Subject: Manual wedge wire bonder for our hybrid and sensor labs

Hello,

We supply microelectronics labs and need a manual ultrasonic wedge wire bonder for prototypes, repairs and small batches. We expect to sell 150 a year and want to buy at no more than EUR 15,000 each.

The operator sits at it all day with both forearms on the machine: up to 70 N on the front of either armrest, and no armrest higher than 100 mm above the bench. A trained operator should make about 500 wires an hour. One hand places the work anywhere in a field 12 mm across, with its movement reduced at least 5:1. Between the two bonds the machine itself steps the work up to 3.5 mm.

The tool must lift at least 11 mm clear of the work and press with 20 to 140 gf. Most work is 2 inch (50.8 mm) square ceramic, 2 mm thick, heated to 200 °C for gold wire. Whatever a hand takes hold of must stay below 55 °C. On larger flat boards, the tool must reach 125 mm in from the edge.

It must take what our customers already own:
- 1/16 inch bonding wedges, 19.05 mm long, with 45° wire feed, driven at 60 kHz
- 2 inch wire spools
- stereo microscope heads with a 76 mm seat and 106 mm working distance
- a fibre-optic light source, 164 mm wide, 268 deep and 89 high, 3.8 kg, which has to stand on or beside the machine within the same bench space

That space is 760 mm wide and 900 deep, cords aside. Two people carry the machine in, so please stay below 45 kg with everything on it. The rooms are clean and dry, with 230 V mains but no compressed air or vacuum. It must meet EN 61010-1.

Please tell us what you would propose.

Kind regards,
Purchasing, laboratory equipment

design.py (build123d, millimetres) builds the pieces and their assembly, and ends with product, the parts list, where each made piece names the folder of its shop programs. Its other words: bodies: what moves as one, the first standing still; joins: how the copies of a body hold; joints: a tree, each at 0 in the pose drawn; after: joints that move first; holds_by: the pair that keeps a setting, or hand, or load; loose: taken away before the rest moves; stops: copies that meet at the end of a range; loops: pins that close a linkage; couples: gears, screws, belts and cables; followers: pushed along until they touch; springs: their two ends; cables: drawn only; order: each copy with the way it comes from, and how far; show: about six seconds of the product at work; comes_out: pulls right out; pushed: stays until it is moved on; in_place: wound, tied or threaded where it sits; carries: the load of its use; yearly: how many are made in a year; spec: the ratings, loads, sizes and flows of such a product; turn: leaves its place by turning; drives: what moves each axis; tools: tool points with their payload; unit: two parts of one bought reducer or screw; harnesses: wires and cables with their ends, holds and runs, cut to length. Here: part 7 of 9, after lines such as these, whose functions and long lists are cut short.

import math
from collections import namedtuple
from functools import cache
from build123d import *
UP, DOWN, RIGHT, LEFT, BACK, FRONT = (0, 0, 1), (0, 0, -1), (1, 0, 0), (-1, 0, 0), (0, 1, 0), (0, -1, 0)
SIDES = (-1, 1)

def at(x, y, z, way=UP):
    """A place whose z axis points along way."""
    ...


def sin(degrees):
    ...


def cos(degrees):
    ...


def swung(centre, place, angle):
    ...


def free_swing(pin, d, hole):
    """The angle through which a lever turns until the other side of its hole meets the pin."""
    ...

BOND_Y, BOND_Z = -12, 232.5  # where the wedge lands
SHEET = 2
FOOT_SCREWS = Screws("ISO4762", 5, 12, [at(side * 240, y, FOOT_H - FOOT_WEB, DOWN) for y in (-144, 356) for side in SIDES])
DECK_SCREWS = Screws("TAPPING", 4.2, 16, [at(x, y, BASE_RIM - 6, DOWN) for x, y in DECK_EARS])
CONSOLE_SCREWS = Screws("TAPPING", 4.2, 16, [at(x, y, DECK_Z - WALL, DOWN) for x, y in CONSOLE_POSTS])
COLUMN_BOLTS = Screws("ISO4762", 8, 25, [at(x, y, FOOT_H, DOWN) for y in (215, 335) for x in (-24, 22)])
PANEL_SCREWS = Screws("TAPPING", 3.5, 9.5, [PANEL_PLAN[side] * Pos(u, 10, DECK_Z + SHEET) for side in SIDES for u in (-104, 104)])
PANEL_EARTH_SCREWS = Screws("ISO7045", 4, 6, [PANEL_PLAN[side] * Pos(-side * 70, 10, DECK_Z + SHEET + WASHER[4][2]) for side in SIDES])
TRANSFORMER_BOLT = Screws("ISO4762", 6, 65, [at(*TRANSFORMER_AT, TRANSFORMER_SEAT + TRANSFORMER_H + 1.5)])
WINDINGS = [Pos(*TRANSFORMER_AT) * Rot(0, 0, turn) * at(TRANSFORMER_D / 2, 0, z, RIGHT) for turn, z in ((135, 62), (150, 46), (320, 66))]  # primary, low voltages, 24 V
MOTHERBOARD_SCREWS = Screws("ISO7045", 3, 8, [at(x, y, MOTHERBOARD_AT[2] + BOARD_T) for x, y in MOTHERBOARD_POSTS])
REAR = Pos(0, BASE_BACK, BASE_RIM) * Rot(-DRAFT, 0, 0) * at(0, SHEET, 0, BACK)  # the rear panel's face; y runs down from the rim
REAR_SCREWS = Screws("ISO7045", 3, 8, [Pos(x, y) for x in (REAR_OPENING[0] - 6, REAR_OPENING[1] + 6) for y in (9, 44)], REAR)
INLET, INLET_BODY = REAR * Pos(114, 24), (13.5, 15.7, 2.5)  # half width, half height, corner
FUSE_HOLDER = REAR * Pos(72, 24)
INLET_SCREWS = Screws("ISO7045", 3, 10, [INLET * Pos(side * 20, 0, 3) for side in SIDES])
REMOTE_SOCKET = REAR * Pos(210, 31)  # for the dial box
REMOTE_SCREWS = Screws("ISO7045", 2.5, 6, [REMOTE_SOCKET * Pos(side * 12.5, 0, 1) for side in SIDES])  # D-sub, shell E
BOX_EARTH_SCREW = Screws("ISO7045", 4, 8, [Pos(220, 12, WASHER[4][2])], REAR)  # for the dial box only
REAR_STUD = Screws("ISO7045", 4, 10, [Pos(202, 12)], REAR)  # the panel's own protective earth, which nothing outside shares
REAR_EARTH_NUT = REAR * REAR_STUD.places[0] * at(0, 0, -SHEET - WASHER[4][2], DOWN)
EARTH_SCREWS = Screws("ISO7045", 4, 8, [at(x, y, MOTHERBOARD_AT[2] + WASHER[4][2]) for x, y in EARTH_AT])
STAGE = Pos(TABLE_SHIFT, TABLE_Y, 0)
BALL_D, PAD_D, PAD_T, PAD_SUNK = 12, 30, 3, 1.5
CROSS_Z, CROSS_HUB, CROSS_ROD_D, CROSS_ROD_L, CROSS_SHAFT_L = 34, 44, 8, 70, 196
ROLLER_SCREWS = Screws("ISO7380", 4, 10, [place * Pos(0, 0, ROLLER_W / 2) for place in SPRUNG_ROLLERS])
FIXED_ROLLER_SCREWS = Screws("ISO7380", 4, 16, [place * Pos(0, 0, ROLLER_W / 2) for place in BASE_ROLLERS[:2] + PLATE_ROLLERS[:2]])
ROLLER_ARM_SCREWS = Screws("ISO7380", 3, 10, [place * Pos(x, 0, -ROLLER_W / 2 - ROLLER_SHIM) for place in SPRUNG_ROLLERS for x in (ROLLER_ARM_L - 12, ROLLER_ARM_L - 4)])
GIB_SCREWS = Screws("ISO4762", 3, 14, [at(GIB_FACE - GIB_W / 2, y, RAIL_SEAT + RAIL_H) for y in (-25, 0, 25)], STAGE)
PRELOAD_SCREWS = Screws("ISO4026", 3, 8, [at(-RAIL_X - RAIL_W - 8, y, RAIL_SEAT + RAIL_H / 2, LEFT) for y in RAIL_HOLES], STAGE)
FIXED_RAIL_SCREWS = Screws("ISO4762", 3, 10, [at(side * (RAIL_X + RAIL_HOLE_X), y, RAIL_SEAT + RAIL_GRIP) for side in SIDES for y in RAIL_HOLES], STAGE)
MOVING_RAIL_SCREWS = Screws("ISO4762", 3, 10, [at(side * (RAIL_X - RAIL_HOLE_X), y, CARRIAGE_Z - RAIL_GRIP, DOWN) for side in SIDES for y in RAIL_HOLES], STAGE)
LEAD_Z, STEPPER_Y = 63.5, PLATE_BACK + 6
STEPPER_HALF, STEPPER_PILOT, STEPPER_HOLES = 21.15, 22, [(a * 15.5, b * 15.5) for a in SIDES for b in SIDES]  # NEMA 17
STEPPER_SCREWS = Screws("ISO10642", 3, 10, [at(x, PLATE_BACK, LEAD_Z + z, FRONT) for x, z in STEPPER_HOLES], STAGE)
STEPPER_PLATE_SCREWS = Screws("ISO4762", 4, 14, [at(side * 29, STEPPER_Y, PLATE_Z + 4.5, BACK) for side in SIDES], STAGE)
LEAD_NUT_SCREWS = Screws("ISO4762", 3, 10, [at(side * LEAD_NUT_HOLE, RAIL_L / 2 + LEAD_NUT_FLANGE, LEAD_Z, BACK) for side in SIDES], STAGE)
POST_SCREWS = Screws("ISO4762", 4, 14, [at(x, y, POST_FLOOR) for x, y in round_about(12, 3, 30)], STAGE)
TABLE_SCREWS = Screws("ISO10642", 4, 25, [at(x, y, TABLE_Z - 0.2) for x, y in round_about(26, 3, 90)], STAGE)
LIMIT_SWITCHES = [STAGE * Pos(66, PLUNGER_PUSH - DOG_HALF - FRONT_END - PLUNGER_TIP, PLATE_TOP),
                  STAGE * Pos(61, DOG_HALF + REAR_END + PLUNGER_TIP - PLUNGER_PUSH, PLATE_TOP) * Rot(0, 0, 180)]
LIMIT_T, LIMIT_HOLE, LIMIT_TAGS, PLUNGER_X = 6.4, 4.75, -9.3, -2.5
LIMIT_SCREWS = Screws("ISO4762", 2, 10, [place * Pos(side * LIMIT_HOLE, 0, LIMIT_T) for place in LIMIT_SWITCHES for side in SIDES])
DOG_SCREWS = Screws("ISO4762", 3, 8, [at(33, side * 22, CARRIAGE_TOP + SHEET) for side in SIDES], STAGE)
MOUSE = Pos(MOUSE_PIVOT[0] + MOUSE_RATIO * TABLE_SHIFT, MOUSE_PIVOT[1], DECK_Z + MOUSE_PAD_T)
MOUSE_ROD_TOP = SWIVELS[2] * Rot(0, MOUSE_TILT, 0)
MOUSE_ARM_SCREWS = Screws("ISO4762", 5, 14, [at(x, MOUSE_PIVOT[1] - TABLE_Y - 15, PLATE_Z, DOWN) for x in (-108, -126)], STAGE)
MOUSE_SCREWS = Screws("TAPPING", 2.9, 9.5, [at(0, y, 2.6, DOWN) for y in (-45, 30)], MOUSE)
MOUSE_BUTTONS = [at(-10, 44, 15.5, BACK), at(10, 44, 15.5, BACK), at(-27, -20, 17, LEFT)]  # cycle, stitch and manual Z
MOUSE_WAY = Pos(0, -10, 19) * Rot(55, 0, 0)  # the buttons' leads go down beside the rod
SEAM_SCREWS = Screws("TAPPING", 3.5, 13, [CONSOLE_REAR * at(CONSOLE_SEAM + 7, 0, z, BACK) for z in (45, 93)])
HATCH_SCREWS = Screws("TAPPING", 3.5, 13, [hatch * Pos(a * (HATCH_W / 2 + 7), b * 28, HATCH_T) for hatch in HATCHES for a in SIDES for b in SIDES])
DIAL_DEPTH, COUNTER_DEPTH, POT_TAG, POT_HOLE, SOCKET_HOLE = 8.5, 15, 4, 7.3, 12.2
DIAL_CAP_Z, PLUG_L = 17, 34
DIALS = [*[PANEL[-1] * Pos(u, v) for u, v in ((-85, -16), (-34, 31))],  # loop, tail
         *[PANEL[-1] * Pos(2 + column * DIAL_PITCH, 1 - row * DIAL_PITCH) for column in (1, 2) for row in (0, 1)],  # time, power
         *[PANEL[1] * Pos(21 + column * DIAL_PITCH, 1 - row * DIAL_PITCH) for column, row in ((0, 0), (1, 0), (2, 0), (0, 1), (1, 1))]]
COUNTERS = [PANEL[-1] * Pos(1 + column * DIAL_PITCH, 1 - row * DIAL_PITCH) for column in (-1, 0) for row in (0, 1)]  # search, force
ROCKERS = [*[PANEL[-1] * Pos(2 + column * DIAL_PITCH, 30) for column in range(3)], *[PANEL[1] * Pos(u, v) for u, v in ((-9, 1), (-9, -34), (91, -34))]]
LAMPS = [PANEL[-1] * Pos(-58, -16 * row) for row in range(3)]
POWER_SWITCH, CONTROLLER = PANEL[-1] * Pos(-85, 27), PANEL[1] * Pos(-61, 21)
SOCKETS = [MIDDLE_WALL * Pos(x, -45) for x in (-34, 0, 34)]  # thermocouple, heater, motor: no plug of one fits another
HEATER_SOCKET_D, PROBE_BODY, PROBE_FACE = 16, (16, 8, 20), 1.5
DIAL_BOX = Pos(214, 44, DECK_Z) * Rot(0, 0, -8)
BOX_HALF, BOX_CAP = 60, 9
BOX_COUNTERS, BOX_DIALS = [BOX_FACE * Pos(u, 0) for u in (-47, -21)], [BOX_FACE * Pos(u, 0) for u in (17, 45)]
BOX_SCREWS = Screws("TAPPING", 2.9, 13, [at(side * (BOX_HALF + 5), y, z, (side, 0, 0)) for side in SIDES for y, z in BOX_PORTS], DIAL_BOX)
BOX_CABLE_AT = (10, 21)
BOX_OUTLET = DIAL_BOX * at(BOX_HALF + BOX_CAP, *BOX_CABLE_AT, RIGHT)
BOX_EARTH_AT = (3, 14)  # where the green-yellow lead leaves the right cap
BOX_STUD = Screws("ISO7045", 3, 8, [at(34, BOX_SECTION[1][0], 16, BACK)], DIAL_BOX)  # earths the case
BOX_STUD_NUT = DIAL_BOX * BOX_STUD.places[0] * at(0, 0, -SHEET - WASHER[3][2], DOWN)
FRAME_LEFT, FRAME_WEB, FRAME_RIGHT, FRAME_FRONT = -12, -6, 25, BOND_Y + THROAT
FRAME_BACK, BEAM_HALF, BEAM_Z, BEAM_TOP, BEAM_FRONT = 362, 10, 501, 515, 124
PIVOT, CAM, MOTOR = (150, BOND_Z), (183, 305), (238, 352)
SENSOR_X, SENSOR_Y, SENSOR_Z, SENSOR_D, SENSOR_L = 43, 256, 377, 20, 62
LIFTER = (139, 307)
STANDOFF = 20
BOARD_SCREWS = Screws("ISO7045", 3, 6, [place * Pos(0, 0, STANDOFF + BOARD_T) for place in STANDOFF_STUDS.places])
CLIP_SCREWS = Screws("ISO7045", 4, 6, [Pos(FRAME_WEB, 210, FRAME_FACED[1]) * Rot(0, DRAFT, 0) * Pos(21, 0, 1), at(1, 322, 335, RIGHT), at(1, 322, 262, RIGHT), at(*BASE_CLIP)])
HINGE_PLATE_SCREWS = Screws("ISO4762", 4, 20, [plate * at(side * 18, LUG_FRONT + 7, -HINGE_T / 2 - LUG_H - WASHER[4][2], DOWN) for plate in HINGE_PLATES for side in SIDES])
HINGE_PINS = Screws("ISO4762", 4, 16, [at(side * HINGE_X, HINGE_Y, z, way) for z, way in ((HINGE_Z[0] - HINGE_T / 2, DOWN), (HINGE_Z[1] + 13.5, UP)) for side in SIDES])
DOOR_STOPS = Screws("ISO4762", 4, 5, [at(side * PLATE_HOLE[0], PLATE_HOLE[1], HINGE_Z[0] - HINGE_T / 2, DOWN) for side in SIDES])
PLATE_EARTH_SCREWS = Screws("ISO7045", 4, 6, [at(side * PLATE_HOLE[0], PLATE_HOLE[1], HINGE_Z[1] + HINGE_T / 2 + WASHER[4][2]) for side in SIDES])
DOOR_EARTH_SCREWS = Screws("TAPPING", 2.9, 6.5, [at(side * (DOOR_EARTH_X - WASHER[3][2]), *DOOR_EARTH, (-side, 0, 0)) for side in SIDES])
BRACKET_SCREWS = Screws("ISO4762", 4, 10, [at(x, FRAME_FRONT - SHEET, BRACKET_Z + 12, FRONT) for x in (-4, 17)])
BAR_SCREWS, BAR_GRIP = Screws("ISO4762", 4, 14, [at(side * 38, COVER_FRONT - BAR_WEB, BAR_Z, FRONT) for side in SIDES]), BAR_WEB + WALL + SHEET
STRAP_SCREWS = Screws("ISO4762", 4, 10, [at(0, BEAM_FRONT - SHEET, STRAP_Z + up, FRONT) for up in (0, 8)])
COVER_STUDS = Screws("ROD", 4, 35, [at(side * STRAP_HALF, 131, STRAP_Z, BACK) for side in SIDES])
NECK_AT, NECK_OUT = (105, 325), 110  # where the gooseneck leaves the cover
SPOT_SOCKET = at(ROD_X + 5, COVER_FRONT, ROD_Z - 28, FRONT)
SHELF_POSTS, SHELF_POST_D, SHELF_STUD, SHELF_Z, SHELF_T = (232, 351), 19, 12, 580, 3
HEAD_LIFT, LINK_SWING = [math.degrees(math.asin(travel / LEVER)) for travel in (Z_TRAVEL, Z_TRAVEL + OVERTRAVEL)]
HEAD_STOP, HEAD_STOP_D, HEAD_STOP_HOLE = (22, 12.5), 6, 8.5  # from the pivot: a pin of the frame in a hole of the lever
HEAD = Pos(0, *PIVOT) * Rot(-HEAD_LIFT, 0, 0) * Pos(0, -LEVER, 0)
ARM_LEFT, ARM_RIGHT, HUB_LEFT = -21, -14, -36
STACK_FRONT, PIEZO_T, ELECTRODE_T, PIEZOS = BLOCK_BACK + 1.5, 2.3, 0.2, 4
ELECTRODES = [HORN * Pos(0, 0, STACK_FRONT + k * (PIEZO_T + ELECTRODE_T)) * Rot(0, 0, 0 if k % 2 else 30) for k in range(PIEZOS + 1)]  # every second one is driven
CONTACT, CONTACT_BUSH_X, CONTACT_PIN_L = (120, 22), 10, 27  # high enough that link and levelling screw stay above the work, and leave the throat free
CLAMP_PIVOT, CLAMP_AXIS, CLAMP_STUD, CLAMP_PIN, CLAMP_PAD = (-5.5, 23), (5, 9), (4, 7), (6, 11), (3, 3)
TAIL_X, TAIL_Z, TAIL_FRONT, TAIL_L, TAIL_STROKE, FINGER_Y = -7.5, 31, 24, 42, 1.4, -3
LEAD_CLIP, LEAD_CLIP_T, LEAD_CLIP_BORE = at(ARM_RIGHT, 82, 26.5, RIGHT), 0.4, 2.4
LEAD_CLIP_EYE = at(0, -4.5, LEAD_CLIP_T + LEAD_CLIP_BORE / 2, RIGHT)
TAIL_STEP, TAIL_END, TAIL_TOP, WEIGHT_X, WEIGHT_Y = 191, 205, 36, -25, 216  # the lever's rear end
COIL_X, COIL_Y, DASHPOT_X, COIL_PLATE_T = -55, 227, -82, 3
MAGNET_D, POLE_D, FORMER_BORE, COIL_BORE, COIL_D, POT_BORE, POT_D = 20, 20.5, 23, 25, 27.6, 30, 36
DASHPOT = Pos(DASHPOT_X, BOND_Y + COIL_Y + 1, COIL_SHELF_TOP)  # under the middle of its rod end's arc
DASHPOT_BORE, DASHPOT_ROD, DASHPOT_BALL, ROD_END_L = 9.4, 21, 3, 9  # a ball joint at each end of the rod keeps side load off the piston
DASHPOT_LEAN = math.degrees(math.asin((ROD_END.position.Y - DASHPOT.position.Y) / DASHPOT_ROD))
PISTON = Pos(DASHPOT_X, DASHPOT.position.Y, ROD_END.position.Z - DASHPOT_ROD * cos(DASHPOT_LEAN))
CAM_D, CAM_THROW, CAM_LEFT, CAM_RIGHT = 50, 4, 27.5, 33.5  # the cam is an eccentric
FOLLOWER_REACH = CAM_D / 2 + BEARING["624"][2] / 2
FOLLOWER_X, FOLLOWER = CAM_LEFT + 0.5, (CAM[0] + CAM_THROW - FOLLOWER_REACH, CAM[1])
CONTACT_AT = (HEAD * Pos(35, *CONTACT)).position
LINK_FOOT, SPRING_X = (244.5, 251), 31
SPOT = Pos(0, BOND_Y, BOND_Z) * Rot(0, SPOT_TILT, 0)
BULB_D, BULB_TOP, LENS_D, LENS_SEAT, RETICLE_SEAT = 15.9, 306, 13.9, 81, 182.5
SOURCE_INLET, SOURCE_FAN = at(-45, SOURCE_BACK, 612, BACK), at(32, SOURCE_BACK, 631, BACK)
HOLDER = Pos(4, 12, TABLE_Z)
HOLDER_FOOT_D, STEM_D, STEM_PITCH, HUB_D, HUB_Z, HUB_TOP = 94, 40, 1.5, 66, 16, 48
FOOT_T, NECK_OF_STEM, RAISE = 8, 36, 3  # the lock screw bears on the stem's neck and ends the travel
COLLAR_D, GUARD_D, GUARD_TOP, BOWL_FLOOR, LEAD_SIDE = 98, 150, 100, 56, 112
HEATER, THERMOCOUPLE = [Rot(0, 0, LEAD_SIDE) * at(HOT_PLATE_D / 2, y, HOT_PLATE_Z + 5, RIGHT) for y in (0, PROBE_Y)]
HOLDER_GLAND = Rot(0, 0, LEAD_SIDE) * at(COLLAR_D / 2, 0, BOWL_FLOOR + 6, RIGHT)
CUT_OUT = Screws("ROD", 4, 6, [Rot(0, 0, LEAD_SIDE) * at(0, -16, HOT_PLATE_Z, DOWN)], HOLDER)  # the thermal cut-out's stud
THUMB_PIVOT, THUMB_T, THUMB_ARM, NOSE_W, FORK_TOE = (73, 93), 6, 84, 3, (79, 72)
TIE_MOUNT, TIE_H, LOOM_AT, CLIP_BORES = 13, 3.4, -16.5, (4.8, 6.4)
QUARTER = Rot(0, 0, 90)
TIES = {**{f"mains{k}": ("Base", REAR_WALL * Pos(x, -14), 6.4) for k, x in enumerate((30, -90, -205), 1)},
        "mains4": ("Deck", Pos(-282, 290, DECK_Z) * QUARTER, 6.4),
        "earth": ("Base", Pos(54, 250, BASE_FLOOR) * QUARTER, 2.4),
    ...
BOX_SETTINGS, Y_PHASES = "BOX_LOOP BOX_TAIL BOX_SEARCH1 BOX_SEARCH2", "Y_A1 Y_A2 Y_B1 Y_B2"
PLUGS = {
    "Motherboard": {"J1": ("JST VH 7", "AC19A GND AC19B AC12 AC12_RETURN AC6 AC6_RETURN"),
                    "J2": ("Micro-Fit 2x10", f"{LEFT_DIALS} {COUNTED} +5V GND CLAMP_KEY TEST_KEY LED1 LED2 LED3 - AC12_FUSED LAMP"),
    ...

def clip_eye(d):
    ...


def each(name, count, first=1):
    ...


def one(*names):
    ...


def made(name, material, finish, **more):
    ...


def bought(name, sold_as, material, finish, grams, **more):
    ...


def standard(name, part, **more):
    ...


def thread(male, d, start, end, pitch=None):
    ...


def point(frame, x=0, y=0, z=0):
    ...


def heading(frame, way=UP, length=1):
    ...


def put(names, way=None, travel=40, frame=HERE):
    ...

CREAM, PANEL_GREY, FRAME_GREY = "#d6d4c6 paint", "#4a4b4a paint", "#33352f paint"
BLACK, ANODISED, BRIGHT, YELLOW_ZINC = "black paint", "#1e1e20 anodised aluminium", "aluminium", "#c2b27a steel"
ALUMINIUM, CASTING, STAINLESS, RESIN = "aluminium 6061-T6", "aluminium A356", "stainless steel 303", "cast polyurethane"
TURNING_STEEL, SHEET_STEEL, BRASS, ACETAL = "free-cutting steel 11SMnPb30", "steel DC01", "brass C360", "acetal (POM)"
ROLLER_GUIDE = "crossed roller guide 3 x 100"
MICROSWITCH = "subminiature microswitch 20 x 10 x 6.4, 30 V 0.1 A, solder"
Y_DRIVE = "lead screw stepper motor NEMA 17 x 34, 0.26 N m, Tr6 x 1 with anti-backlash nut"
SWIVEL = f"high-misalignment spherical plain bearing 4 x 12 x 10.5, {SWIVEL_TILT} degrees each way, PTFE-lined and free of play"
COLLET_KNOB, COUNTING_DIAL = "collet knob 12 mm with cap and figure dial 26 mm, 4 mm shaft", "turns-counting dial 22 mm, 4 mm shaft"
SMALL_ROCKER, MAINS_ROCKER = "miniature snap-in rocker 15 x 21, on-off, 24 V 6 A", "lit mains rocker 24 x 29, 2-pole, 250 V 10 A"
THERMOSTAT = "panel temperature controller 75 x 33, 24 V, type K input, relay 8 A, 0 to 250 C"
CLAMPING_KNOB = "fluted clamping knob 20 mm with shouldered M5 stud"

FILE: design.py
def fit_dials(face, dials, counters, way_in=()):
    """Steps that put the potentiometers and knobs of these numbers on a panel."""
    def copies(name, numbers, first=0):
        return [f"{name}-{first + k}" for k in numbers]

    return [{"put": copies("Potentiometer", dials) + copies("Ten-turn potentiometer", counters), "path": [heading(face, DOWN, 17), *way_in]},
            put(copies("Potentiometer nut", dials) + copies("Potentiometer nut", counters, len(DIALS + BOX_DIALS)), UP, 20, face),
            *[put([f"Dial skirt-{k}", f"Dial knob-{k}", f"Dial cap-{k}"], UP, 20, face) for k in dials],
            *[put([f"Counter dial-{k}", f"Counter knob-{k}"], UP, 20, face) for k in counters]]


Z_MOTOR = "DC servo gear motor 35 mm with tachometer, 24 V 15 W, 20:1, 0.35 N m, 250 rpm"
SENSOR = "LVDT 20 mm, stroke 15 mm, with sprung core, core rod and end stop, 3 V 5 kHz"
SOLENOID, TAIL_MOTOR = "tubular push solenoid 8 x 30, 12 V 2 W, 2 N", "linear voice coil motor 10 x 42 with built-in Hall position sensor, hollow mover, 12 V 2 W, 1.5 N"
DAMPER = "air dashpot 9.4 mm, glass cylinder, graphite piston, rod with two ball joints, needle valve"


def angle_where(gap, most):
    """The angle between 0 and most at which a gap closes."""
    least = 0
    for _ in range(30):
        least, most = ((least + most) / 2, most) if gap((least + most) / 2) > 0 else (least, (least + most) / 2)
    return round(least, 2)


def cam_angle(link_angle):
    follower = swung(PIVOT, (FOLLOWER[0] - PIVOT[0], FOLLOWER[1] - PIVOT[1]), link_angle).position
    return angle_where(lambda a: (follower - swung(CAM, (CAM_THROW, 0), a).position).length - FOLLOWER_REACH, 170)


TOUCHDOWN, CAM_SWING = cam_angle(HEAD_LIFT), cam_angle(LINK_SWING)
HEAD_RANGE = [(LINK_SWING + side * free_swing(HEAD_STOP, HEAD_STOP_D, HEAD_STOP_HOLE)) / 2 for side in SIDES]
LANDED_LEAN = math.degrees(math.asin((BOND_Y + COIL_Y - DASHPOT.position.Y) / DASHPOT_ROD))
DASHPOT_SWING, PISTON_RISE = DASHPOT_LEAN - LANDED_LEAN - HEAD_LIFT, BOND_Z + TAIL_TOP - ROD_END_L - DASHPOT_ROD * cos(LANDED_LEAN) - PISTON.position.Z  # as the head lands

MICROSCOPE = "stereo zoom microscope pod 0.7 to 3 x, 76 mm seat, with 10 x eyepieces"
FOCUS_MOUNT = "microscope focusing mount, dovetail with rack and pinion and friction brake, 30 mm"
WORK_LAMP, LIGHT_SOURCE = "work lamp 12 V 20 W on a flexible arm, M8 x 1", "halogen fibre-optic light source 230 V 150 W"
BALL_PLUNGER = "ball plunger M4 x 9, slot, steel, 4 to 9 N"
POD_PARTS = [*one("Microscope pod", "Pod plate", "Objective glass", "Zoom dial"), *each("Dioptre ring", 2), *each("Eyepiece", 2), *each("Eye lens", 2)]

CARTRIDGE = "heating cartridge 6.5 x 70, 24 V 100 W, with ceramic head"
WORK_HEIGHT = [360 * lift / STEM_PITCH for lift in (FOOT_T - HUB_Z, RAISE)]
THUMB_SWING = angle_where(lambda a: THUMB_ARM - THUMB_PIVOT[0] - (FORK_TOE[0] - THUMB_PIVOT[0]) * cos(a) - (THUMB_PIVOT[1] - FORK_TOE[1]) * sin(a), 30)


# ======== Wiring
#   230 V 1.1 A   inlet, fuse T2A, power switch, transformer; earth leads to base, rear panel, control panels, doors and dial box;
#                 the column is earthed through its four bolts and its bare seat on the base
#   24 V 4.2 A    fuse T5A, relay of the temperature controller, heater socket, thermal cut-out, heater; motor switch and socket
#   12 V 1.7 A    fuse, light switch, work lamp
#   6 V 0.9 A     fuse, spotlight socket, spotlight
#   2 x 19 V 2 A  rectified to 26 V on the motherboard, for the logic board and the driver board
#   230 V 0.7 A   light source, by its own cord
#
#   Load or sensor                  Drive or input                                Harness
#   Z motor, tachometer             logic board J3: bridge, difference amplifier  Z motor
#   LVDT                            logic board J6: 5 kHz drive and sampler       Height sensor
#   Force coil                      logic board J5: bridge                        Force coil
#   Transducer                      logic board J4: phase-locked generator        Head
#   Clamp solenoid, tail motor      logic board J4: transistor, bridge            Head
#   Tail motor's position sensor    logic board J4: analogue input of its servo   Head
#   Touchdown contact               logic board J4: input                         Head
#   Y stepper                       driver board J1, by motherboard J8 and J5     Column, Table
#   Limit switches                  motherboard J5                                Table
#   Mouse buttons                   motherboard J6                                Mouse
#   Dials, switches, indicators     motherboard J2, J3 and J4                     Left panel, Right panel, Remote, Dial box cable
#   Heater, thermocouple            temperature controller                        Heater supply, Workholder lead
#   Work lamp, spotlight            motherboard J8                                Column, Spotlight lead
#   Only low voltage and the light Z drive lie behind the doors, so they have no interlock; the power switch stops every drive.

COLOURS = "brown red orange yellow green blue violet grey white pink".split()
GAUGES = {net: (size, amps) for nets, size, amps in (
    ("L L_ON", "0.75 mm2 brown", 1.1), ("N N_ON", "0.75 mm2 blue", 1.1), ("PE", "0.75 mm2 green-yellow", 0), ("AC24 AC24_FUSED HEAT HEAT_SAFE", "AWG20 red", 4.2),
    ("AC24_RETURN", "AWG20 black", 4.2), ("MOTOR", "AWG20 orange", 0.3), ("K_PLUS", "AWG26 green", 0.001), ("K_MINUS", "AWG26 white", 0.001), ("AC19A AC19B", "AWG22 yellow", 1.5),
    ("AC12 AC12_FUSED LAMP", "AWG22 orange", 1.7), ("AC12_RETURN", "AWG22 grey", 1.7), ("AC6 SPOT", "AWG22 violet", 0.85), ("AC6_RETURN", "AWG22 white", 0.85),
    ("+26V", "AWG24 red", 1), ("Y_A1 Y_A2", "AWG24 green", 1), ("Y_B1 Y_B2", "AWG24 blue", 1), ("Z_M1 Z_M2", "AWG26 red", 0.7), ("COIL1 COIL2", "AWG30 red", 0.6)) for net in nets.split()}


def mounts(*names):
    return [f"Tie mount-{k}" for k, name in enumerate(TIES, 1) if name.startswith(names)]


def ties(*names, **more):
    return {name: hold(place * at(0, 0, TIE_H + d / 2, RIGHT), tie=mounts(name)[0], **more) for name, (_, place, d) in TIES.items() if name.startswith(names)}


def hold(place, **by):
    """A bundle along the z axis of a place: held by a piece, or a loose breakout."""
    return {**by, "at": point(place), "along": heading(place)}


def terminals(copy, by, place, nets, **more):
    """An end and its nets: the wires leave along the z axis of the place, side by side along its x axis."""
    return {"on": one(copy)[0], "by": by, "at": point(place), "out": heading(place), "row": heading(place, RIGHT), **more}, nets


def earth(copy, screws, k, way, **more):
    place = screws.frame * screws.places[k - 1]
    return terminals(f"{copy}-{k}", f"ring M{screws.d:.0f}", place, "PE", out=heading(place, way), row=heading(place), **more)


def header(board, ref, **more):
    return {"board": f"{board}-1", "ref": ref, **more}, PLUGS[board][ref][1]


def dial(k, net):
    return terminals(f"Potentiometer-{k}", "solder", (DIALS + BOX_DIALS)[k - 1] * at(0, 0, -SHEET - DIAL_DEPTH - POT_TAG, DOWN), f"GND {net} +5V", pitch=5)


def counter(k, net):
    return terminals(f"Ten-turn potentiometer-{k}", "solder", (COUNTERS + BOX_COUNTERS)[k - 1] * at(0, 0, -SHEET - COUNTER_DEPTH - POT_TAG, DOWN), f"GND {net} +5V", pitch=5)


def rocker(k, nets):
    return terminals(f"Switch housing-{k}", "solder", ROCKERS[k - 1] * at(0, 3.5, -20, DOWN) * QUARTER, nets, pitch=7)


def harness(name, after, ends, holds, runs, size="AWG26", amps=0.02, kind="", drops=None, **more):
    """Like nets are chained from end to end, in the order given. Drops are short runs from a hold to the ends named for it."""
    waiting, wires = [], []
    for end, (_, nets) in ends.items():
        pins = [(net, f"{end}.{pin}") for pin, net in enumerate(nets.split(), 1) if net != "-"]
        for net, pin in pins:
            for source in [entry for entry in waiting if entry[0] == net][:1]:
                waiting.remove(source)
                colour = {"GND": "black", "+5V": "red"}.get(net, COLOURS[len(wires) % len(COLOURS)])
                wire, load = GAUGES.get(net, (f"{size} {colour}", amps))
                wires.append([*source, pin, f"{wire} {kind}".strip(), load])
        waiting += pins
    short = [[end, round(1.2 * math.dist(ends[end][0]["at"], holds[tie]["at"]) + 12), tie] for tie, names in (drops or {}).items() for end in names.split()]
    return {"name": name, "after": one(after)[0], "ends": {end: spec for end, (spec, _) in ends.items()}, "holds": holds, "runs": runs + short, "wires": wires, **more}


def mains_cord(name, copy, inlet, amps, length, *way):
    """From an IEC 60320 C14 inlet down to the bench, where it goes on to the wall."""
    cores = [["L", "1", "1", "brown", amps], ["N", "2", "2", "blue", amps], ["PE", "3", "3", "green-yellow", 0]]
    return harness(name, "@workholder", {"plug": terminals(copy, "C13", inlet, ""), "wall": ({"by": "open", "at": way[-1], "out": FRONT}, "")},
                   {}, [["plug", length, *way[:-1], "wall"]], cables=[{"kind": "3x0.75 cable", "d": 5.7, "from": "wall", "to": "plug", "cores": cores}])


def sleeved(*via, colour="black"):
    return {"via": list(via), "cover": f"{colour} sleeve"}


CLIPS = {f"clip{k}": hold(place * clip_eye(CLIP_BORES[copy[0] == "T"]), by=copy)
         for k, (place, copy) in enumerate(zip(CLIP_SCREWS.places, ("Cable clip-1", *each("Trunk clip", 2), "Cable clip-2")), 1)}
REMOTE_NETS = PLUGS["Motherboard"]["J4"][1]
ELECTRODE_TABS = [HEAD * place * at(9, 0, ELECTRODE_T / 2, RIGHT) for place in ELECTRODES]
BOWL = HOLDER * Rot(0, 0, LEAD_SIDE)
SENSOR_SIDE = at(SENSOR_X, SENSOR_Y, SENSOR_Z, BACK) * Rot(0, 0, -60)

HARNESSES = [
    mains_cord("Mains cord", "Mains inlet", INLET * Pos(0, -5, 3), 1.1, 165, [90, 590, 3]),
    mains_cord("Light source cord", "Light source", SOURCE_INLET, 0.7, 700, [-45, 555, 570], [-45, 565, 300], [-45, 570, 60], [-45, 650, 3]),
    harness("Inlet earth", "Rear panel screw",
            {"inlet": terminals("Mains inlet", "spade 4.8", INLET * at(0, -7, -30, DOWN), "PE"), "base": earth("Earth screw", EARTH_SCREWS, 1, LEFT)},
            {}, [["inlet", 60, "base"]]),
    harness("Rear panel earth", "Rear panel screw",
            {"panel": terminals("Rear earth nut", "ring M4", REAR_EARTH_NUT, "PE", out=heading(REAR, LEFT), row=heading(REAR_EARTH_NUT)), "base": earth("Earth screw", EARTH_SCREWS, 3, LEFT)},
            {}, [["panel", 105, "base"]]),
    harness("Mains", "Panel earth screw",
            {"inlet": terminals("Mains inlet", "spade 4.8", INLET * at(0, -3, -30, DOWN), "L N", pitch=14),
             "switch": terminals("Power switch", "spade 4.8", POWER_SWITCH * at(0, 3.5, -20, DOWN), "L N L_ON N_ON",
                                 pins={str(k): point(POWER_SWITCH, x, y, -20) for k, (x, y) in enumerate(((-5, 0), (5, 0), (-5, 7), (5, 7)), 1)}),
             "primary": terminals("Transformer", "lead", WINDINGS[0], "L_ON N_ON")},
            ties("mains"),
            [["inlet", 120, [95, 335, 62], [60, 368, 66], "mains1"], ["primary", 130, [78, 345, 68], "mains1"],
             sleeved("mains1", 124, "mains2", 119, "mains3", 145, [-245, 360, 85], [-275, 325, 100], "mains4", 150, "switch")]),

    harness("Panel earth", "Panel earth screw-2",
            {"base": earth("Earth screw", EARTH_SCREWS, 2, FRONT), "right": earth("Panel earth screw", PANEL_EARTH_SCREWS, 2, BACK), "left": earth("Panel earth screw", PANEL_EARTH_SCREWS, 1, BACK)},
            ties("earth"), [["base", 90, "earth", 140, [70, 212, 60], "right", 275, [60, 192, 93], [0, 186, 84], [-60, 192, 93], "left"]]),
    harness("Secondary", "Rear panel screw",
            {"board": header("Motherboard", "J1"), "windings": terminals("Transformer", "lead", WINDINGS[1], PLUGS["Motherboard"]["J1"][1])},
            ties("low"), [["windings", 150, [62, 325, 46], [52, 368, 46], "low1", 139, "low2", 128, [-170, 355, 70], "board"]], "AWG22", 2),
    harness("Remote", "Rear panel screw",
            {"board": header("Motherboard", "J4"), "socket": terminals("Remote socket", "solder", REMOTE_SOCKET * at(0, 0, -10, DOWN), REMOTE_NETS, pitch=1.4)},
            ties("remote"), [sleeved("socket", 80, "remote1", 125, "remote2", 120, [0, 372, 34], "remote3", 100, [-92, 345, 58], "board", colour="grey")]),
    harness("Table", "Fixed roller screw-2",
            {"board": header("Motherboard", "J5"),
             "stepper": terminals("Y stepper", "lead", STAGE * at(-STEPPER_HALF, STEPPER_Y + 28, LEAD_Z, LEFT), Y_PHASES),
             **{name: terminals(f"Limit switch-{k}", "solder", LIMIT_SWITCHES[k - 1] * at(0, LIMIT_TAGS, LIMIT_T / 2, FRONT), f"GND LIMIT_{name.upper()}", pitch=16) for k, name in ((1, "front"), (2, "rear"))}},
            {**ties("table"), "clip4": CLIPS["clip4"]},
            [["front", 85, [80, -42, 60], [92, -25, 59], "table4", 115, [80, 58, 59], "table1"], ["rear", 80, "table1", 36, "table2", 58, "table3"], ["stepper", 80, [-45, 100, 62], "table3"],
             sleeved("table3", 180, [-135, 60, 62], [-182, 85, 65], "clip4", 75, "board")], kind="flex"),
    harness("Mouse", mounts("buttons")[0],
            {"board": header("Motherboard", "J6", after="@mouse"),
             **{net.lower(): terminals(f"Mouse button-{k}", "solder", MOUSE * MOUSE_BUTTONS[k - 1] * at(0, 0, -11, way), f"GND {net}", pitch=3)
                for k, net, way in ((1, "CYCLE", DOWN), (2, "STITCH", DOWN), (3, "MANUAL_Z", DOWN))}},
            {**ties("buttons"), **ties("mouse", after="@mouse"), **{name: hold(MOUSE_ROD_TOP * Pos(0, -3, -down), tie="Mouse rod-1") for name, down in (("neck", 20), ("rod", 42))}},
            [["cycle", 84, point(MOUSE, 4, 21, 17), point(MOUSE, 20, 4, 15), "buttons"], ["stitch", 78, point(MOUSE, 19, 10, 19), "buttons"],
             ["manual_z", 74, point(MOUSE, 0, -18, 21), point(MOUSE, 16, -6, 22), "buttons"],
             ["buttons", 70, point(MOUSE, 10, -39, 14), point(MOUSE * MOUSE_WAY, z=8), point(MOUSE * MOUSE_WAY), point(MOUSE * MOUSE_WAY, z=-4), "neck", 22, "rod",
              185, [-232, -26, 66], [-232, 5, 60], [-205, 45, 42], "mouse", 150, [-198, 158, 72], "board"]], "AWG30", kind="flex"),
    harness("Left panel", "Panel earth screw",
            {"board": header("Motherboard", "J2"), "light": rocker(3, "AC12_FUSED LAMP"), "power1": dial(5, "POWER1"), "power2": dial(6, "POWER2"),
             "test": rocker(2, "GND TEST_KEY"), "time1": dial(3, "TIME1"), "time2": dial(4, "TIME2"),
             "clamp": rocker(1, "GND CLAMP_KEY"), "force1": counter(3, "FORCE1"), "force2": counter(4, "FORCE2"),
             "tail": dial(2, "TAIL"), "search1": counter(1, "SEARCH1"), "search2": counter(2, "SEARCH2"),
             **{f"led{k}": terminals(f"Indicator-{k}", "solder", place * at(0, 0, -10, DOWN), f"GND LED{k}", pitch=2.5) for k, place in enumerate(LAMPS, 1)}, "loop": dial(1, "LOOP")},
            ties("left"), [["left1", 37, "left2", 37, "left3", 38, "left4", 149, [-85, 210, 130], [-130, 220, 95], "board"]],
            drops={"left1": "loop led1 led2 led3 tail search1 search2", "left2": "clamp force1 force2", "left3": "test time1 time2", "left4": "light power1 power2"}),
    harness("Right panel", "Panel earth screw-2",
            {"board": header("Motherboard", "J3"), "setup": rocker(4, "GND SETUP_KEY"), "manual": rocker(5, "GND MANUAL_KEY"), "step": dial(7, "STEP_BACK"), "reverse": dial(10, "REVERSE"),
             "kink": dial(8, "KINK"), "speed": dial(11, "Y_SPEED"), "tear": dial(9, "TEAR")},
            ties("right", "behind1", "deck"),
            [["right1", 34, "right2", 35, "right3"], sleeved("right3", 290, [90, 215, 130], [55, 335, 118], "behind1", 92, "deck", 135, [-120, 355, 95], "board", colour="grey")],
            drops={"right1": "tear kink speed", "right2": "step reverse", "right3": "setup manual"}),
    harness("Heater supply", "Panel earth screw-2",
            {"winding": terminals("Transformer", "lead", WINDINGS[2], "AC24 AC24_RETURN"),
             "fuse": terminals("Heater fuse holder", "solder", FUSE_HOLDER * at(0, 0, -28, DOWN), "AC24 AC24_FUSED", pitch=6),
             "controller": terminals("Temperature controller", "ferrule", CONTROLLER * at(0, -7, -70, DOWN), "K_PLUS K_MINUS AC24_RETURN AC24_FUSED HEAT", pitch=10),
             "switch": rocker(6, "AC24_FUSED MOTOR"),
             **{name: terminals(socket, "solder", place * at(0, 0, -17, RIGHT), nets, pitch=pitch)
                for place, (name, socket, nets, pitch) in zip(SOCKETS, (("probe", "Thermocouple socket", "K_PLUS K_MINUS", 4), ("heat", "Heater socket", "HEAT AC24_RETURN", 4),
                                                                        ("motor", "Socket", "- - MOTOR AC24_RETURN", 2.5)))}},
            {**ties("heater", "floor"), "tee": hold(at(178, 194, 98, RIGHT)), "sockets": hold(at(65, 192, 100, RIGHT))},
            [["winding", 90, [235, 214, 78], [245, 204, 96], "heater2"], ["fuse", 110, "floor", 150, [88, 218, 70], [110, 204, 100], "heater1"], ["controller", 135, [175, 245, 135], "tee"],
             ["switch", 95, "heater2", 38, "tee", 29, "heater1", 105, "sockets"],
             ["probe", 105, [0, 190, 98], "sockets"], ["heat", 70, [34, 191, 100], "sockets"], ["motor", 33, "sockets"]]),
    harness("Logic trunk", "Board screw", {"base": header("Motherboard", "J7"), "logic": header("Logic board", "J1")},
            ties("trunk1"), [sleeved("base", 145, "trunk1", 135, [-60, 305, 230], "logic", colour="grey")], amps=0.5),
    harness("Column", "Gooseneck nut",
            {"base": header("Motherboard", "J8"), "driver": header("Driver board", "J1"),
             "spot": terminals("Spotlight socket", "solder", SPOT_SOCKET * at(0, 0, -12, DOWN), "SPOT AC6_RETURN", pitch=4),
             "neck": terminals("Gooseneck", "lead", at(80, *NECK_AT, LEFT), "LAMP AC12_RETURN")},
            {**ties("trunk2", "behind2", "leg", "window1", "lamp"), **{name: CLIPS[name] for name in ("clip1", "clip2", "clip3")}, "fork": hold(at(7, 315, 390))},
            [sleeved("base", 105, "trunk2", 90, [-20, 350, 142], "behind2", 90, [20, 350, 156], "leg", 73, "clip3", colour="grey"), sleeved("clip3", 74, "clip2", colour="yellow"),
             sleeved("clip2", 60, "fork", 60, "window1", 130, [-3, 333, 462], [-14, 336, 468], [-28, 347, 468], [-60, 342, 458], "driver", colour="grey"),
             sleeved("fork", 112, [8, 285, 414], "clip1", 77, [24, 178, 413], "lamp"), ["lamp", 55, "spot"], ["lamp", 130, [46, 124, 380], [50, 127, 335], "neck"]], "AWG24", 1),
    harness("Board link", "Board screw", {"logic": header("Logic board", "J2"), "driver": header("Driver board", "J2")}, {}, [["logic", 70, "driver"]]),
    harness("Z motor", "Board screw",
            {"board": header("Logic board", "J3"), "motor": terminals("Z motor", "lead", at(-68, MOTOR[0] + 13, MOTOR[1], BACK), "Z_M1 Z_M2 TACHO1 TACHO2")}, {}, [["motor", 50, "board"]]),
    harness("Height sensor", "Board screw",
            {"board": header("Logic board", "J6"), "sensor": terminals("LVDT", "lead", SENSOR_SIDE * at(8, 0, 0, DOWN), "LVDT_DRIVE GND LVDT_OUT MID GND")},
            {**ties("window2", "trunk3"), "body": hold(SENSOR_SIDE * Pos(SENSOR_D / 2 + 1.4, 0, 5), tie="LVDT-1")},
            [["sensor", 26, point(SENSOR_SIDE, 11, 0, -9), "body"],
             sleeved("body", 125, [56, 274, 398], [40, 290, 420], "window2", 105, [-3, 333, 486], [-14, 338, 488], [-16, 354, 476], "trunk3", 115, [-35, 356, 400], [-55, 358, 380], "board", colour="grey")], "AWG28"),
    harness("Head", "Board screw",
            {"board": header("Logic board", "J4"),
             "clamp": terminals("Clamp solenoid", "lead", HEAD * at(-39, *CLAMP_AXIS, LEFT), "+12V CLAMP"),
             "tail": terminals("Tail motor", "lead", HEAD * at(TAIL_X, TAIL_FRONT + 14, TAIL_Z - 5.2, (0, 3, -1)), "TAIL1 TAIL2 +5V TAIL_AT GND", pitch=0.8),
             **{f"tab{k}": terminals(f"Electrode-{k}", "solder", place, "SONIC_RETURN" if k % 2 else "SONIC") for k, place in enumerate(ELECTRODE_TABS, 1)},
             "pin": terminals("Contact pin", "solder", HEAD * at(24, CONTACT[0], CONTACT[1] + 1.5), "TOUCH"),
             "screw": terminals("Levelling nut", "ring M3", Pos(CONTACT_AT.X, CONTACT_AT.Y, LINK_FOOT[1]), "GND", out=BACK, row=UP)},
            {**ties("head", "pocket", "block", "contact"), "arm": hold(HEAD * at(ARM_LEFT + 1.5, 92, 41.5, BACK), tie="Head lever-1"), "stack": hold(HEAD * at(13, 127, 33)),
             "on motor": hold(HEAD * at(TAIL_X, TAIL_FRONT + 30, TAIL_Z - 6.2, BACK), tie="Tail motor-1"), "clip": hold(HEAD * LEAD_CLIP * LEAD_CLIP_EYE, by="Lead clip-1")},
            [["clamp", 110, point(HEAD, -46, 20, 20), point(HEAD, -28, 55, 38), "arm", 25, "block", 125, [-22, 150, 281], "head", 85, [-45, 255, 292], "board"],
             ["tail", 17, "on motor", 30, "clip", 46, point(HEAD, -12.3, 96, 30), point(HEAD, -12.3, 102, 42), "block"], *[[f"tab{k + 1}", 28 - 7 * (k % 2), "stack"] for k in range(PIEZOS + 1)],
             ["stack", 60, point(HEAD, 6, 108, 43), point(HEAD, -7, 100, 44), "block"], ["pin", 75, point(HEAD, 18, 112, 42), point(HEAD, -5, 98, 46), "block"],
             ["screw", 80, [44, 138, 253], [47, 154, 246], [38, 166, 231], "contact", 65, [31, 205, 222], "pocket", 116, [8, 252, 250], [-6, 245, 278], [-18, 236, 291], "head"]],
            "AWG30", 0.2, "flex"),
    harness("Force coil", "Board screw",
            {"board": header("Logic board", "J5"), "coil": terminals("Force coil", "lead", HEAD * at(COIL_X, COIL_Y + COIL_D / 2 + 0.1, 22.2, (0, 1, 2)), "COIL1 COIL2")}, {}, [["coil", 70, "board"]], kind="flex"),
    *[harness(f"{door} earth strap", "Hinge pin-4", {"plate": earth("Plate earth screw", PLATE_EARTH_SCREWS, k, (side, 0, 0)), "door": earth("Door earth screw", DOOR_EARTH_SCREWS, k, (0, side, 0))},
              {}, [["plate", 135, [side * 95, 402, 507], [side * 101, 365, 488], [side * 99, 330, 458], "door"]], kind="flex") for k, side, door in ((1, -1, "Left door"), (2, 1, "Right door"))],
    harness("Spotlight lead", "Spotlight bolt",
            {"bulb": terminals("Spotlight bulb", "lead", SPOT * Pos(0, 0, BULB_TOP), ""),
             "plug": terminals("Spotlight socket", "jack", SPOT_SOCKET * Pos(0, 0, 9), "", drawn="Spotlight plug-1", fitted_in_place=True)},
            {}, [{"via": ["bulb", 260, point(SPOT, z=328), [95, -1, 558], [89, 16, 548], [77, 33, 503], [66, 37, 468], [53, 22, 418], [46, 36, 404], "plug"], "dressed": True}],
            cables=[{"kind": "2x0.25 cable", "d": 3, "from": "bulb", "to": "plug", "cores": [["SPOT", "1", "1", "brown", 0.85], ["AC6_RETURN", "2", "2", "blue", 0.85]]}]),
    harness("Dial box cable", "Dial box",
            {"rear": terminals("Remote socket", "D-sub 9", REMOTE_SOCKET * Pos(0, 0, 7), "", fitted_in_place=True, after="@dial box"),
             "cores": ({"on": "Box grommet-1", "by": "strip", **hold(BOX_OUTLET * at(0, 0, -BOX_CAP - 4, DOWN))}, REMOTE_NETS),
             "tail": dial(13, "BOX_TAIL"), "loop": dial(12, "BOX_LOOP"), "search2": counter(6, "BOX_SEARCH2"), "search1": counter(5, "BOX_SEARCH1"),
             "link": terminals("Socket-2", "solder", DIAL_BOX * at(16 - BOX_HALF - BOX_CAP, *BOX_CABLE_AT, RIGHT), "GND REMOTE", pitch=4),
             "case": terminals("Box earth nut", "ring M3", BOX_STUD_NUT, "PE", out=heading(DIAL_BOX, RIGHT), row=heading(BOX_STUD_NUT), after="Box earth nut-1"),
             "earth": earth("Box earth screw", BOX_EARTH_SCREW, 1, RIGHT, after="@dial box")},
            {"grommet": hold(BOX_OUTLET * Pos(0, 0, -3), by="Box grommet-1"), "dials": hold(DIAL_BOX * at(35, 12, 19, RIGHT)), "counters": hold(DIAL_BOX * at(-8, 14, 19, RIGHT)),
             "meet": hold(at(340, 68, 114, (7, 7, -1.5))), "part": hold(at(295, 478, 12, (-1, 1.2, 0.2)))},
            [["cores", 10, "grommet", 68, "meet"],
             ["case", 105, point(DIAL_BOX, BOX_HALF - 8, 8, 14), point(DIAL_BOX, BOX_HALF, *BOX_EARTH_AT), point(DIAL_BOX, BOX_HALF + BOX_CAP, *BOX_EARTH_AT), [326, 56, 103], "meet"],
             sleeved("meet", 480, [358, 90, 106], [388, 132, 48], [394, 225, 16], [366, 335, 6], [325, 420, 6], "part", colour="grey"),
             ["part", 135, [245, 498, 32], "rear"], ["part", 140, [275, 482, 25], [255, 410, 60], "earth"],
             ["cores", 22, "dials", 45, "counters"]], drops={"dials": "tail loop", "counters": "search1 search2 link"},
            cables=[{"kind": "7x0.14 screened grey cable", "d": 7, "from": "cores", "to": "rear",
                     "cores": [[net, str(pin), str(pin), COLOURS[pin], 0.02] for pin, net in enumerate(REMOTE_NETS.split(), 1)]}]),
    harness("Workholder lead", "Lead boot",
            {"supply": terminals("Heater socket", "push-pull 2", SOCKETS[1] * Pos(0, 0, PLUG_L), "HEAT AC24_RETURN", drawn="Heater plug-1", fitted_in_place=True, after="Heater plug-1", amps=7),
             "sense": terminals("Thermocouple socket", "push-pull 2", SOCKETS[0] * Pos(0, 0, PROBE_FACE + PROBE_BODY[2]), "K_PLUS K_MINUS", drawn="Thermocouple plug-1", fitted_in_place=True,
                                after="Thermocouple plug-1", keyed="flat blades"),
             "cutout": terminals("Thermal cut-out", "weld", HOLDER * CUT_OUT.places[0] * at(2.4, 0, 14, RIGHT), "HEAT HEAT_SAFE", pitch=10),
             "heater": terminals("Heater head", "lead", HOLDER * HEATER * Pos(0, 0, 4), "HEAT_SAFE AC24_RETURN"), "probe": terminals("Thermocouple", "lead", HOLDER * THERMOCOUPLE, "K_PLUS K_MINUS")},
            {"bowl": hold(BOWL * at(34, 0, BOWL_FLOOR + 6, RIGHT)), "boot": hold(HOLDER * HOLDER_GLAND * Pos(0, 0, 7), by="Lead boot-1"), "plugs": hold(at(-55, 119, 100, LEFT))},
            [["heater", 75, point(BOWL, 54, 0, 86), point(BOWL, 36, 1, 81), point(BOWL, 22, 0, 73), "bowl"],
             ["probe", 70, point(BOWL, 53, 10, 86), point(BOWL, 36, 7, 81), point(BOWL, 24, 6, 72), "bowl"], ["cutout", 40, "bowl"],
             sleeved("bowl", 22, "boot", 370, [-25, 118, 178], [0, 115, 145], [-25, 80, 130], [-72, 62, 129], [-108, 85, 122], [-100, 119, 102], "plugs", colour="blue"),
             ["plugs", 44, "sense"], ["plugs", 70, [-22, 117, 101], "supply"]], kind="PTFE"),
]

product = {
    "name": "Manual wedge wire bonder",
    "yearly": 150,
    "pieces": {
        **made("Base", CASTING, BLACK),
        **bought("Foot", "tapered solid rubber buffer 30/25 x 15 for an M5 screw", "rubber", "black rubber", 11),
        **standard("Foot screw", FOOT_SCREWS),
        **made("Deck", RESIN, CREAM),
        **standard("Deck screw", DECK_SCREWS),
        **bought("Transformer", "toroidal transformer 250 VA, 2 x 115 V to 6, 12, 2 x 19 and 24 V, with thermal fuse and mounting disc", "steel", "black plastic", 2600),
        **standard("Transformer bolt", TRANSFORMER_BOLT),
        **made("Motherboard", "FR4", "green plastic"),
        **standard("Motherboard screw", MOTHERBOARD_SCREWS),
        **made("Rear panel", SHEET_STEEL, "zinc steel"),
        **standard("Rear panel screw", REAR_SCREWS),
        **bought("Mains inlet", "flanged C14 mains entry, 250 V 10 A, with fuse drawer, fuse T2A", "pa66", "black plastic", 16),
        **bought("Inlet boot", "snap-on terminal cover for a fused mains entry, 27 x 31", "pa66", "black plastic", 5),
        **standard("Inlet screw", INLET_SCREWS),
        **standard("Inlet nut", "ISO4032 M3"),
        **bought("Heater fuse holder", "panel fuse holder 5 x 20, M12, fuse T5A", "pa66", "black plastic", 6, threads=[thread(True, 12, (0, 0, 0), (0, 0, -10), 1)]),
        **bought("Fuse holder nut", "ring nut M12 x 1", "pa66", "black plastic", 0.3, threads=[thread(False, 12, (0, 0, 0), (0, 0, 2), 1)]),
        **bought("Remote socket", "9-way D-subminiature panel socket, solder cups, 60 V 3 A", "steel", "nickel", 6),
        **standard("Remote socket screw", REMOTE_SCREWS),
        **bought("Earth washer", "serrated lock washer DIN 6798 A, 4.3", "spring steel", "zinc steel", 0.15),
        **standard("Earth screw", EARTH_SCREWS),
        **standard("Panel earth screw", PANEL_EARTH_SCREWS),
        **standard("Clinch nut", "CLINCH M4"),
        **standard("Box earth screw", BOX_EARTH_SCREW),
        **standard("Rear earth stud", REAR_STUD),
        **standard("Rear earth nut", "ISO4032 M4"),
        **bought("Tie mount", "self-adhesive cable tie mount 13 x 13", "pa66", "white plastic", 0.3),
        **made("Race pad", "bearing steel 100Cr6", "steel"),
        **standard("Ball", f"BALL {BALL_D}"),
        **bought("Travel pin", "hardened dowel pin 6 m6 x 30, steel, ISO 8734", "hardened steel", "steel", 6.6),
        **made("Cross hub", ALUMINIUM, BRIGHT),
        **bought("Cross rod", f"hardened and ground shaft {CROSS_ROD_D} h6 x {CROSS_ROD_L}", "hardened steel", "steel", 27.5),
        **bought("Cross shaft", f"hardened and ground shaft {CROSS_ROD_D} h6 x {CROSS_SHAFT_L}", "hardened steel", "steel", 77),
        **bought("Guide roller", "ball bearing track roller with U groove R6, 4 x 16 x 6", "steel", "steel", 6),
        **made("Roller spacer", STAINLESS, "stainless steel"),
        **made("Roller arm", "steel C45", "blackened steel"),
        **made("Roller spring", "stainless steel 304", "stainless steel"),
        **bought("Roller shim", "shim washer 4.1 x 7 x 1", "steel", "steel", 0.2),
        **standard("Fixed roller screw", FIXED_ROLLER_SCREWS),
        **standard("Roller screw", ROLLER_SCREWS),
        **standard("Roller arm screw", ROLLER_ARM_SCREWS),
        **made("Manipulator plate", ALUMINIUM, BRIGHT),
        **bought("Fixed rail", ROLLER_GUIDE, "steel", "steel", 50),
        **bought("Moving rail", ROLLER_GUIDE, "steel", "steel", 45),
        **standard("Fixed rail screw", FIXED_RAIL_SCREWS),
        **standard("Moving rail screw", MOVING_RAIL_SCREWS),
        **made("Preload bar", ALUMINIUM, BRIGHT),
        **standard("Preload bar screw", GIB_SCREWS),
        **standard("Rail preload screw", PRELOAD_SCREWS),
        **made("Carriage", ALUMINIUM, BRIGHT),
        **made("Limit dog", SHEET_STEEL, "zinc steel"),
        **standard("Dog screw", DOG_SCREWS),
        **standard("Stage stop", "ISO2338 4x14"),
        **bought("Limit switch", MICROSWITCH, "pa66", "black plastic", 2),
        **bought("Limit plunger", MICROSWITCH, "pa66", "red plastic", 0.02),
        **standard("Limit switch screw", LIMIT_SCREWS),
        **made("Stepper plate", ALUMINIUM, BRIGHT),
        **standard("Stepper plate screw", STEPPER_PLATE_SCREWS),
        **bought("Y stepper", Y_DRIVE, "steel", BLACK, 214, threads=[thread(False, 3, (x, y, 0), (x, y, -4.5)) for x, y in STEPPER_HOLES]),
        **bought("Y lead screw", Y_DRIVE, "stainless steel 304", "steel", 22),
        **bought("Y lead nut", Y_DRIVE, ACETAL, "black plastic", 3),
        **standard("Stepper screw", STEPPER_SCREWS),
        **standard("Lead nut screw", LEAD_NUT_SCREWS),
        **made("Table post", ALUMINIUM, BRIGHT),
        **standard("Table post screw", POST_SCREWS),
        **made("Table carrier", ALUMINIUM, BRIGHT),
        **made("Table", "steel C45", "#77746c steel"),
        **standard("Table screw", TABLE_SCREWS),
        **made("Mouse arm", ALUMINIUM, BRIGHT),
        **standard("Mouse arm screw", MOUSE_ARM_SCREWS),
        **bought("Swivel ring", SWIVEL, "steel", "steel", 1.2),
        **bought("Swivel ball", SWIVEL, "steel", "chrome", 3.4),
        **made("Mouse rod", "stainless steel 420", "steel"),
        **bought("Mouse rod circlip", "shaft circlip DIN 471 4 x 0.4, groove 3.8 x 0.5", "spring steel", "blackened steel", 0.04, flexible=True),
        **made("Mouse pad", "ABS", "black plastic"),
        **made("Mouse sole", "PA12", "#d6d4c6 plastic"),
        **made("Mouse shell", "PA12", CREAM),
        **bought("Mouse button", "miniature push button 7 mm, snap-in, 24 V 0.1 A", "pa66", "#d6d4c6 plastic", 1.5),
        **standard("Mouse screw", MOUSE_SCREWS),
        **made("Left console", RESIN, CREAM),
        **made("Right console", RESIN, CREAM),
        **standard("Console seam screw", SEAM_SCREWS),
        **standard("Console screw", CONSOLE_SCREWS),
        **made("Hatch", "ABS", "#d6d4c6 plastic"),
        **standard("Hatch screw", HATCH_SCREWS),
        **made("Left panel", "aluminium 5052-H32", PANEL_GREY),
        **made("Right panel", "aluminium 5052-H32", PANEL_GREY),
        **standard("Panel screw", PANEL_SCREWS),
        **bought("Potentiometer", "cermet panel potentiometer 10k, M7 bush, 4 mm shaft", "steel", "zinc steel", 8, threads=[thread(True, 7, (0, 0, -1), (0, 0, 4), 0.75)]),
        **bought("Ten-turn potentiometer", "ten-turn wirewound potentiometer 10k, M7 bush, 4 mm shaft", "pa66", "blue plastic", 14,
                 threads=[thread(True, 7, (0, 0, -1), (0, 0, 4), 0.75)]),
        **bought("Potentiometer nut", "bush nut M7 x 0.75", "brass", "nickel", 0.8, threads=[thread(False, 7, (0, 0, 0), (0, 0, 2), 0.75)]),
        **bought("Dial skirt", COLLET_KNOB, "PC", "#9aa3ad plastic", 1),
        **bought("Dial knob", COLLET_KNOB, "pa66", "black plastic", 3),
        **bought("Dial cap", COLLET_KNOB, "aluminium", BRIGHT, 0.3),
        **bought("Counter dial", COUNTING_DIAL, "aluminium", "chrome", 7),
        **bought("Counter knob", COUNTING_DIAL, "pa66", "black plastic", 3),
        **bought("Switch housing", SMALL_ROCKER, "pa66", "black plastic", 2.8),
        **bought("Switch rocker", SMALL_ROCKER, "pa66", "black plastic", 0.9),
        **bought("Power switch", MAINS_ROCKER, "pa66", "black plastic", 9),
        **bought("Power rocker", MAINS_ROCKER, "PC", "#d02840 plastic", 2),
        **bought("Switch boot", "snap-on terminal cover for a mains rocker, 22 x 27", "pa66", "black plastic", 4),
        **bought("Indicator", "snap-in LED indicator 5 mm, 2 V 20 mA", "PC", "#55604f plastic", 0.4),
        **bought("Temperature controller", THERMOSTAT, "ABS", "black plastic", 120),
        **bought("Controller display", THERMOSTAT, "PC", "#4a1420 plastic", 1),
        **bought("Socket", "round panel socket 12 mm, 4-pole, 60 V 5 A", "pa66", "black plastic", 5, threads=[thread(True, 12, (0, 0, -1), (0, 0, -13), 1)]),
        **bought("Socket nut", "socket ring nut M12 x 1", "brass", "nickel", 1.2, threads=[thread(False, 12, (0, 0, 0), (0, 0, 2), 1)]),
        **bought("Plug", "round cable plug 12 mm, 4-pole, 60 V 5 A", "zinc", "#55565a steel", 12),
        **bought("Thermocouple socket", "snap-in miniature thermocouple panel socket, type K, 2-pole", "pa66", "#2f7a45 plastic", 4),
        **bought("Thermocouple plug", "miniature flat-pin thermocouple plug, type K, 2-pole", "pa66", "#2f7a45 plastic", 4),
        **bought("Heater socket", "round panel socket 16 mm, 2-pole, 60 V 7 A", "pa66", "black plastic", 9, threads=[thread(True, HEATER_SOCKET_D, (0, 0, -1), (0, 0, -13), 1)]),
        **bought("Heater socket nut", "socket ring nut M16 x 1", "brass", "nickel", 2, threads=[thread(False, HEATER_SOCKET_D, (0, 0, 0), (0, 0, 2), 1)]),
        **bought("Heater plug", "round cable plug 16 mm, 2-pole, 60 V 7 A", "zinc", "#55565a steel", 20),
        **made("Dial box", "aluminium 6063-T6", "#3c3e42 paint"),
        **made("Left box cap", "PA12", "#85888a plastic"),
        **made("Right box cap", "PA12", "#85888a plastic"),
        **standard("Box screw", BOX_SCREWS),
        **standard("Box earth stud", BOX_STUD),
        **standard("Box earth nut", "ISO4032 M3"),
        **bought("Box grommet", "strain relief bush for a 7 mm cable, 10 mm hole", "rubber", "#85888a rubber", 1),
        **made("Column frame", CASTING, FRAME_GREY, threads=[*[thread(False, 8, (0, y, BEAM_TOP), (0, y, BEAM_TOP - SHELF_STUD - 1.5)) for y in SHELF_POSTS],
                                                             thread(False, 6, (FRAME_LEFT, *LIFTER), (0, *LIFTER))]),
        **standard("Column bolt", COLUMN_BOLTS),
        **standard("Column dowel", "ISO2338 6x20"),
        **bought("Standoff", "board pillar M3 x 20, male-female, 5.5 across flats", "brass", "nickel", 4,
                 threads=[thread(True, 3, (0, 0, 0), (0, 0, -5)), thread(False, 3, (0, 0, STANDOFF), (0, 0, STANDOFF - 7))]),
        **made("Logic board", "FR4", "green plastic"),
        **made("Driver board", "FR4", "green plastic"),
        **standard("Board screw", BOARD_SCREWS),
        **bought("Cable clip", "screw-down cable clip 4.8 mm", "pa66", "black plastic", 0.4),
        **bought("Trunk clip", "screw-down cable clip 6.4 mm", "pa66", "black plastic", 0.5),
        **standard("Cable clip screw", CLIP_SCREWS),
        **made("Front cover", RESIN, CREAM),
        # Both doors are screened inside with conductive paint, which their straps earth
        **made("Right door", RESIN, CREAM),
        **made("Left door", RESIN, CREAM),
        **standard("Door magnet", "MAGNET 10x3"),
        **made("Hinge plate", SHEET_STEEL, "zinc steel"),
        **standard("Hinge plate screw", HINGE_PLATE_SCREWS),
        **standard("Hinge plate washer", "ISO7089 M4"),
        **standard("Hinge plate nut", "ISO4032 M4"),
        **standard("Hinge pin", HINGE_PINS),
        **standard("Hinge nut", "ISO4032 M4", finish="brass"),
        **standard("Door stop", DOOR_STOPS),
        **standard("Plate earth screw", PLATE_EARTH_SCREWS),
        **standard("Door earth screw", DOOR_EARTH_SCREWS),
        **bought("Strap washer", "serrated lock washer DIN 6798 A, 3.2", "spring steel", "zinc steel", 0.06),
        **made("Cover bracket", SHEET_STEEL, "zinc steel"),
        **standard("Cover bracket screw", BRACKET_SCREWS),
        **made("Cover strap", SHEET_STEEL, "zinc steel"),
        **standard("Cover strap screw", STRAP_SCREWS),
        **standard("Cover stud", COVER_STUDS),
        **standard("Cover nut", "ISO4032 M4"),
        **made("Accessory bar", ALUMINIUM, ANODISED),
        **standard("Bar screw", BAR_SCREWS),
        **standard("Bar pin", "ISO2338 5x24"),
        **bought("Bar knob", CLAMPING_KNOB, "pa66", "black plastic", 3),
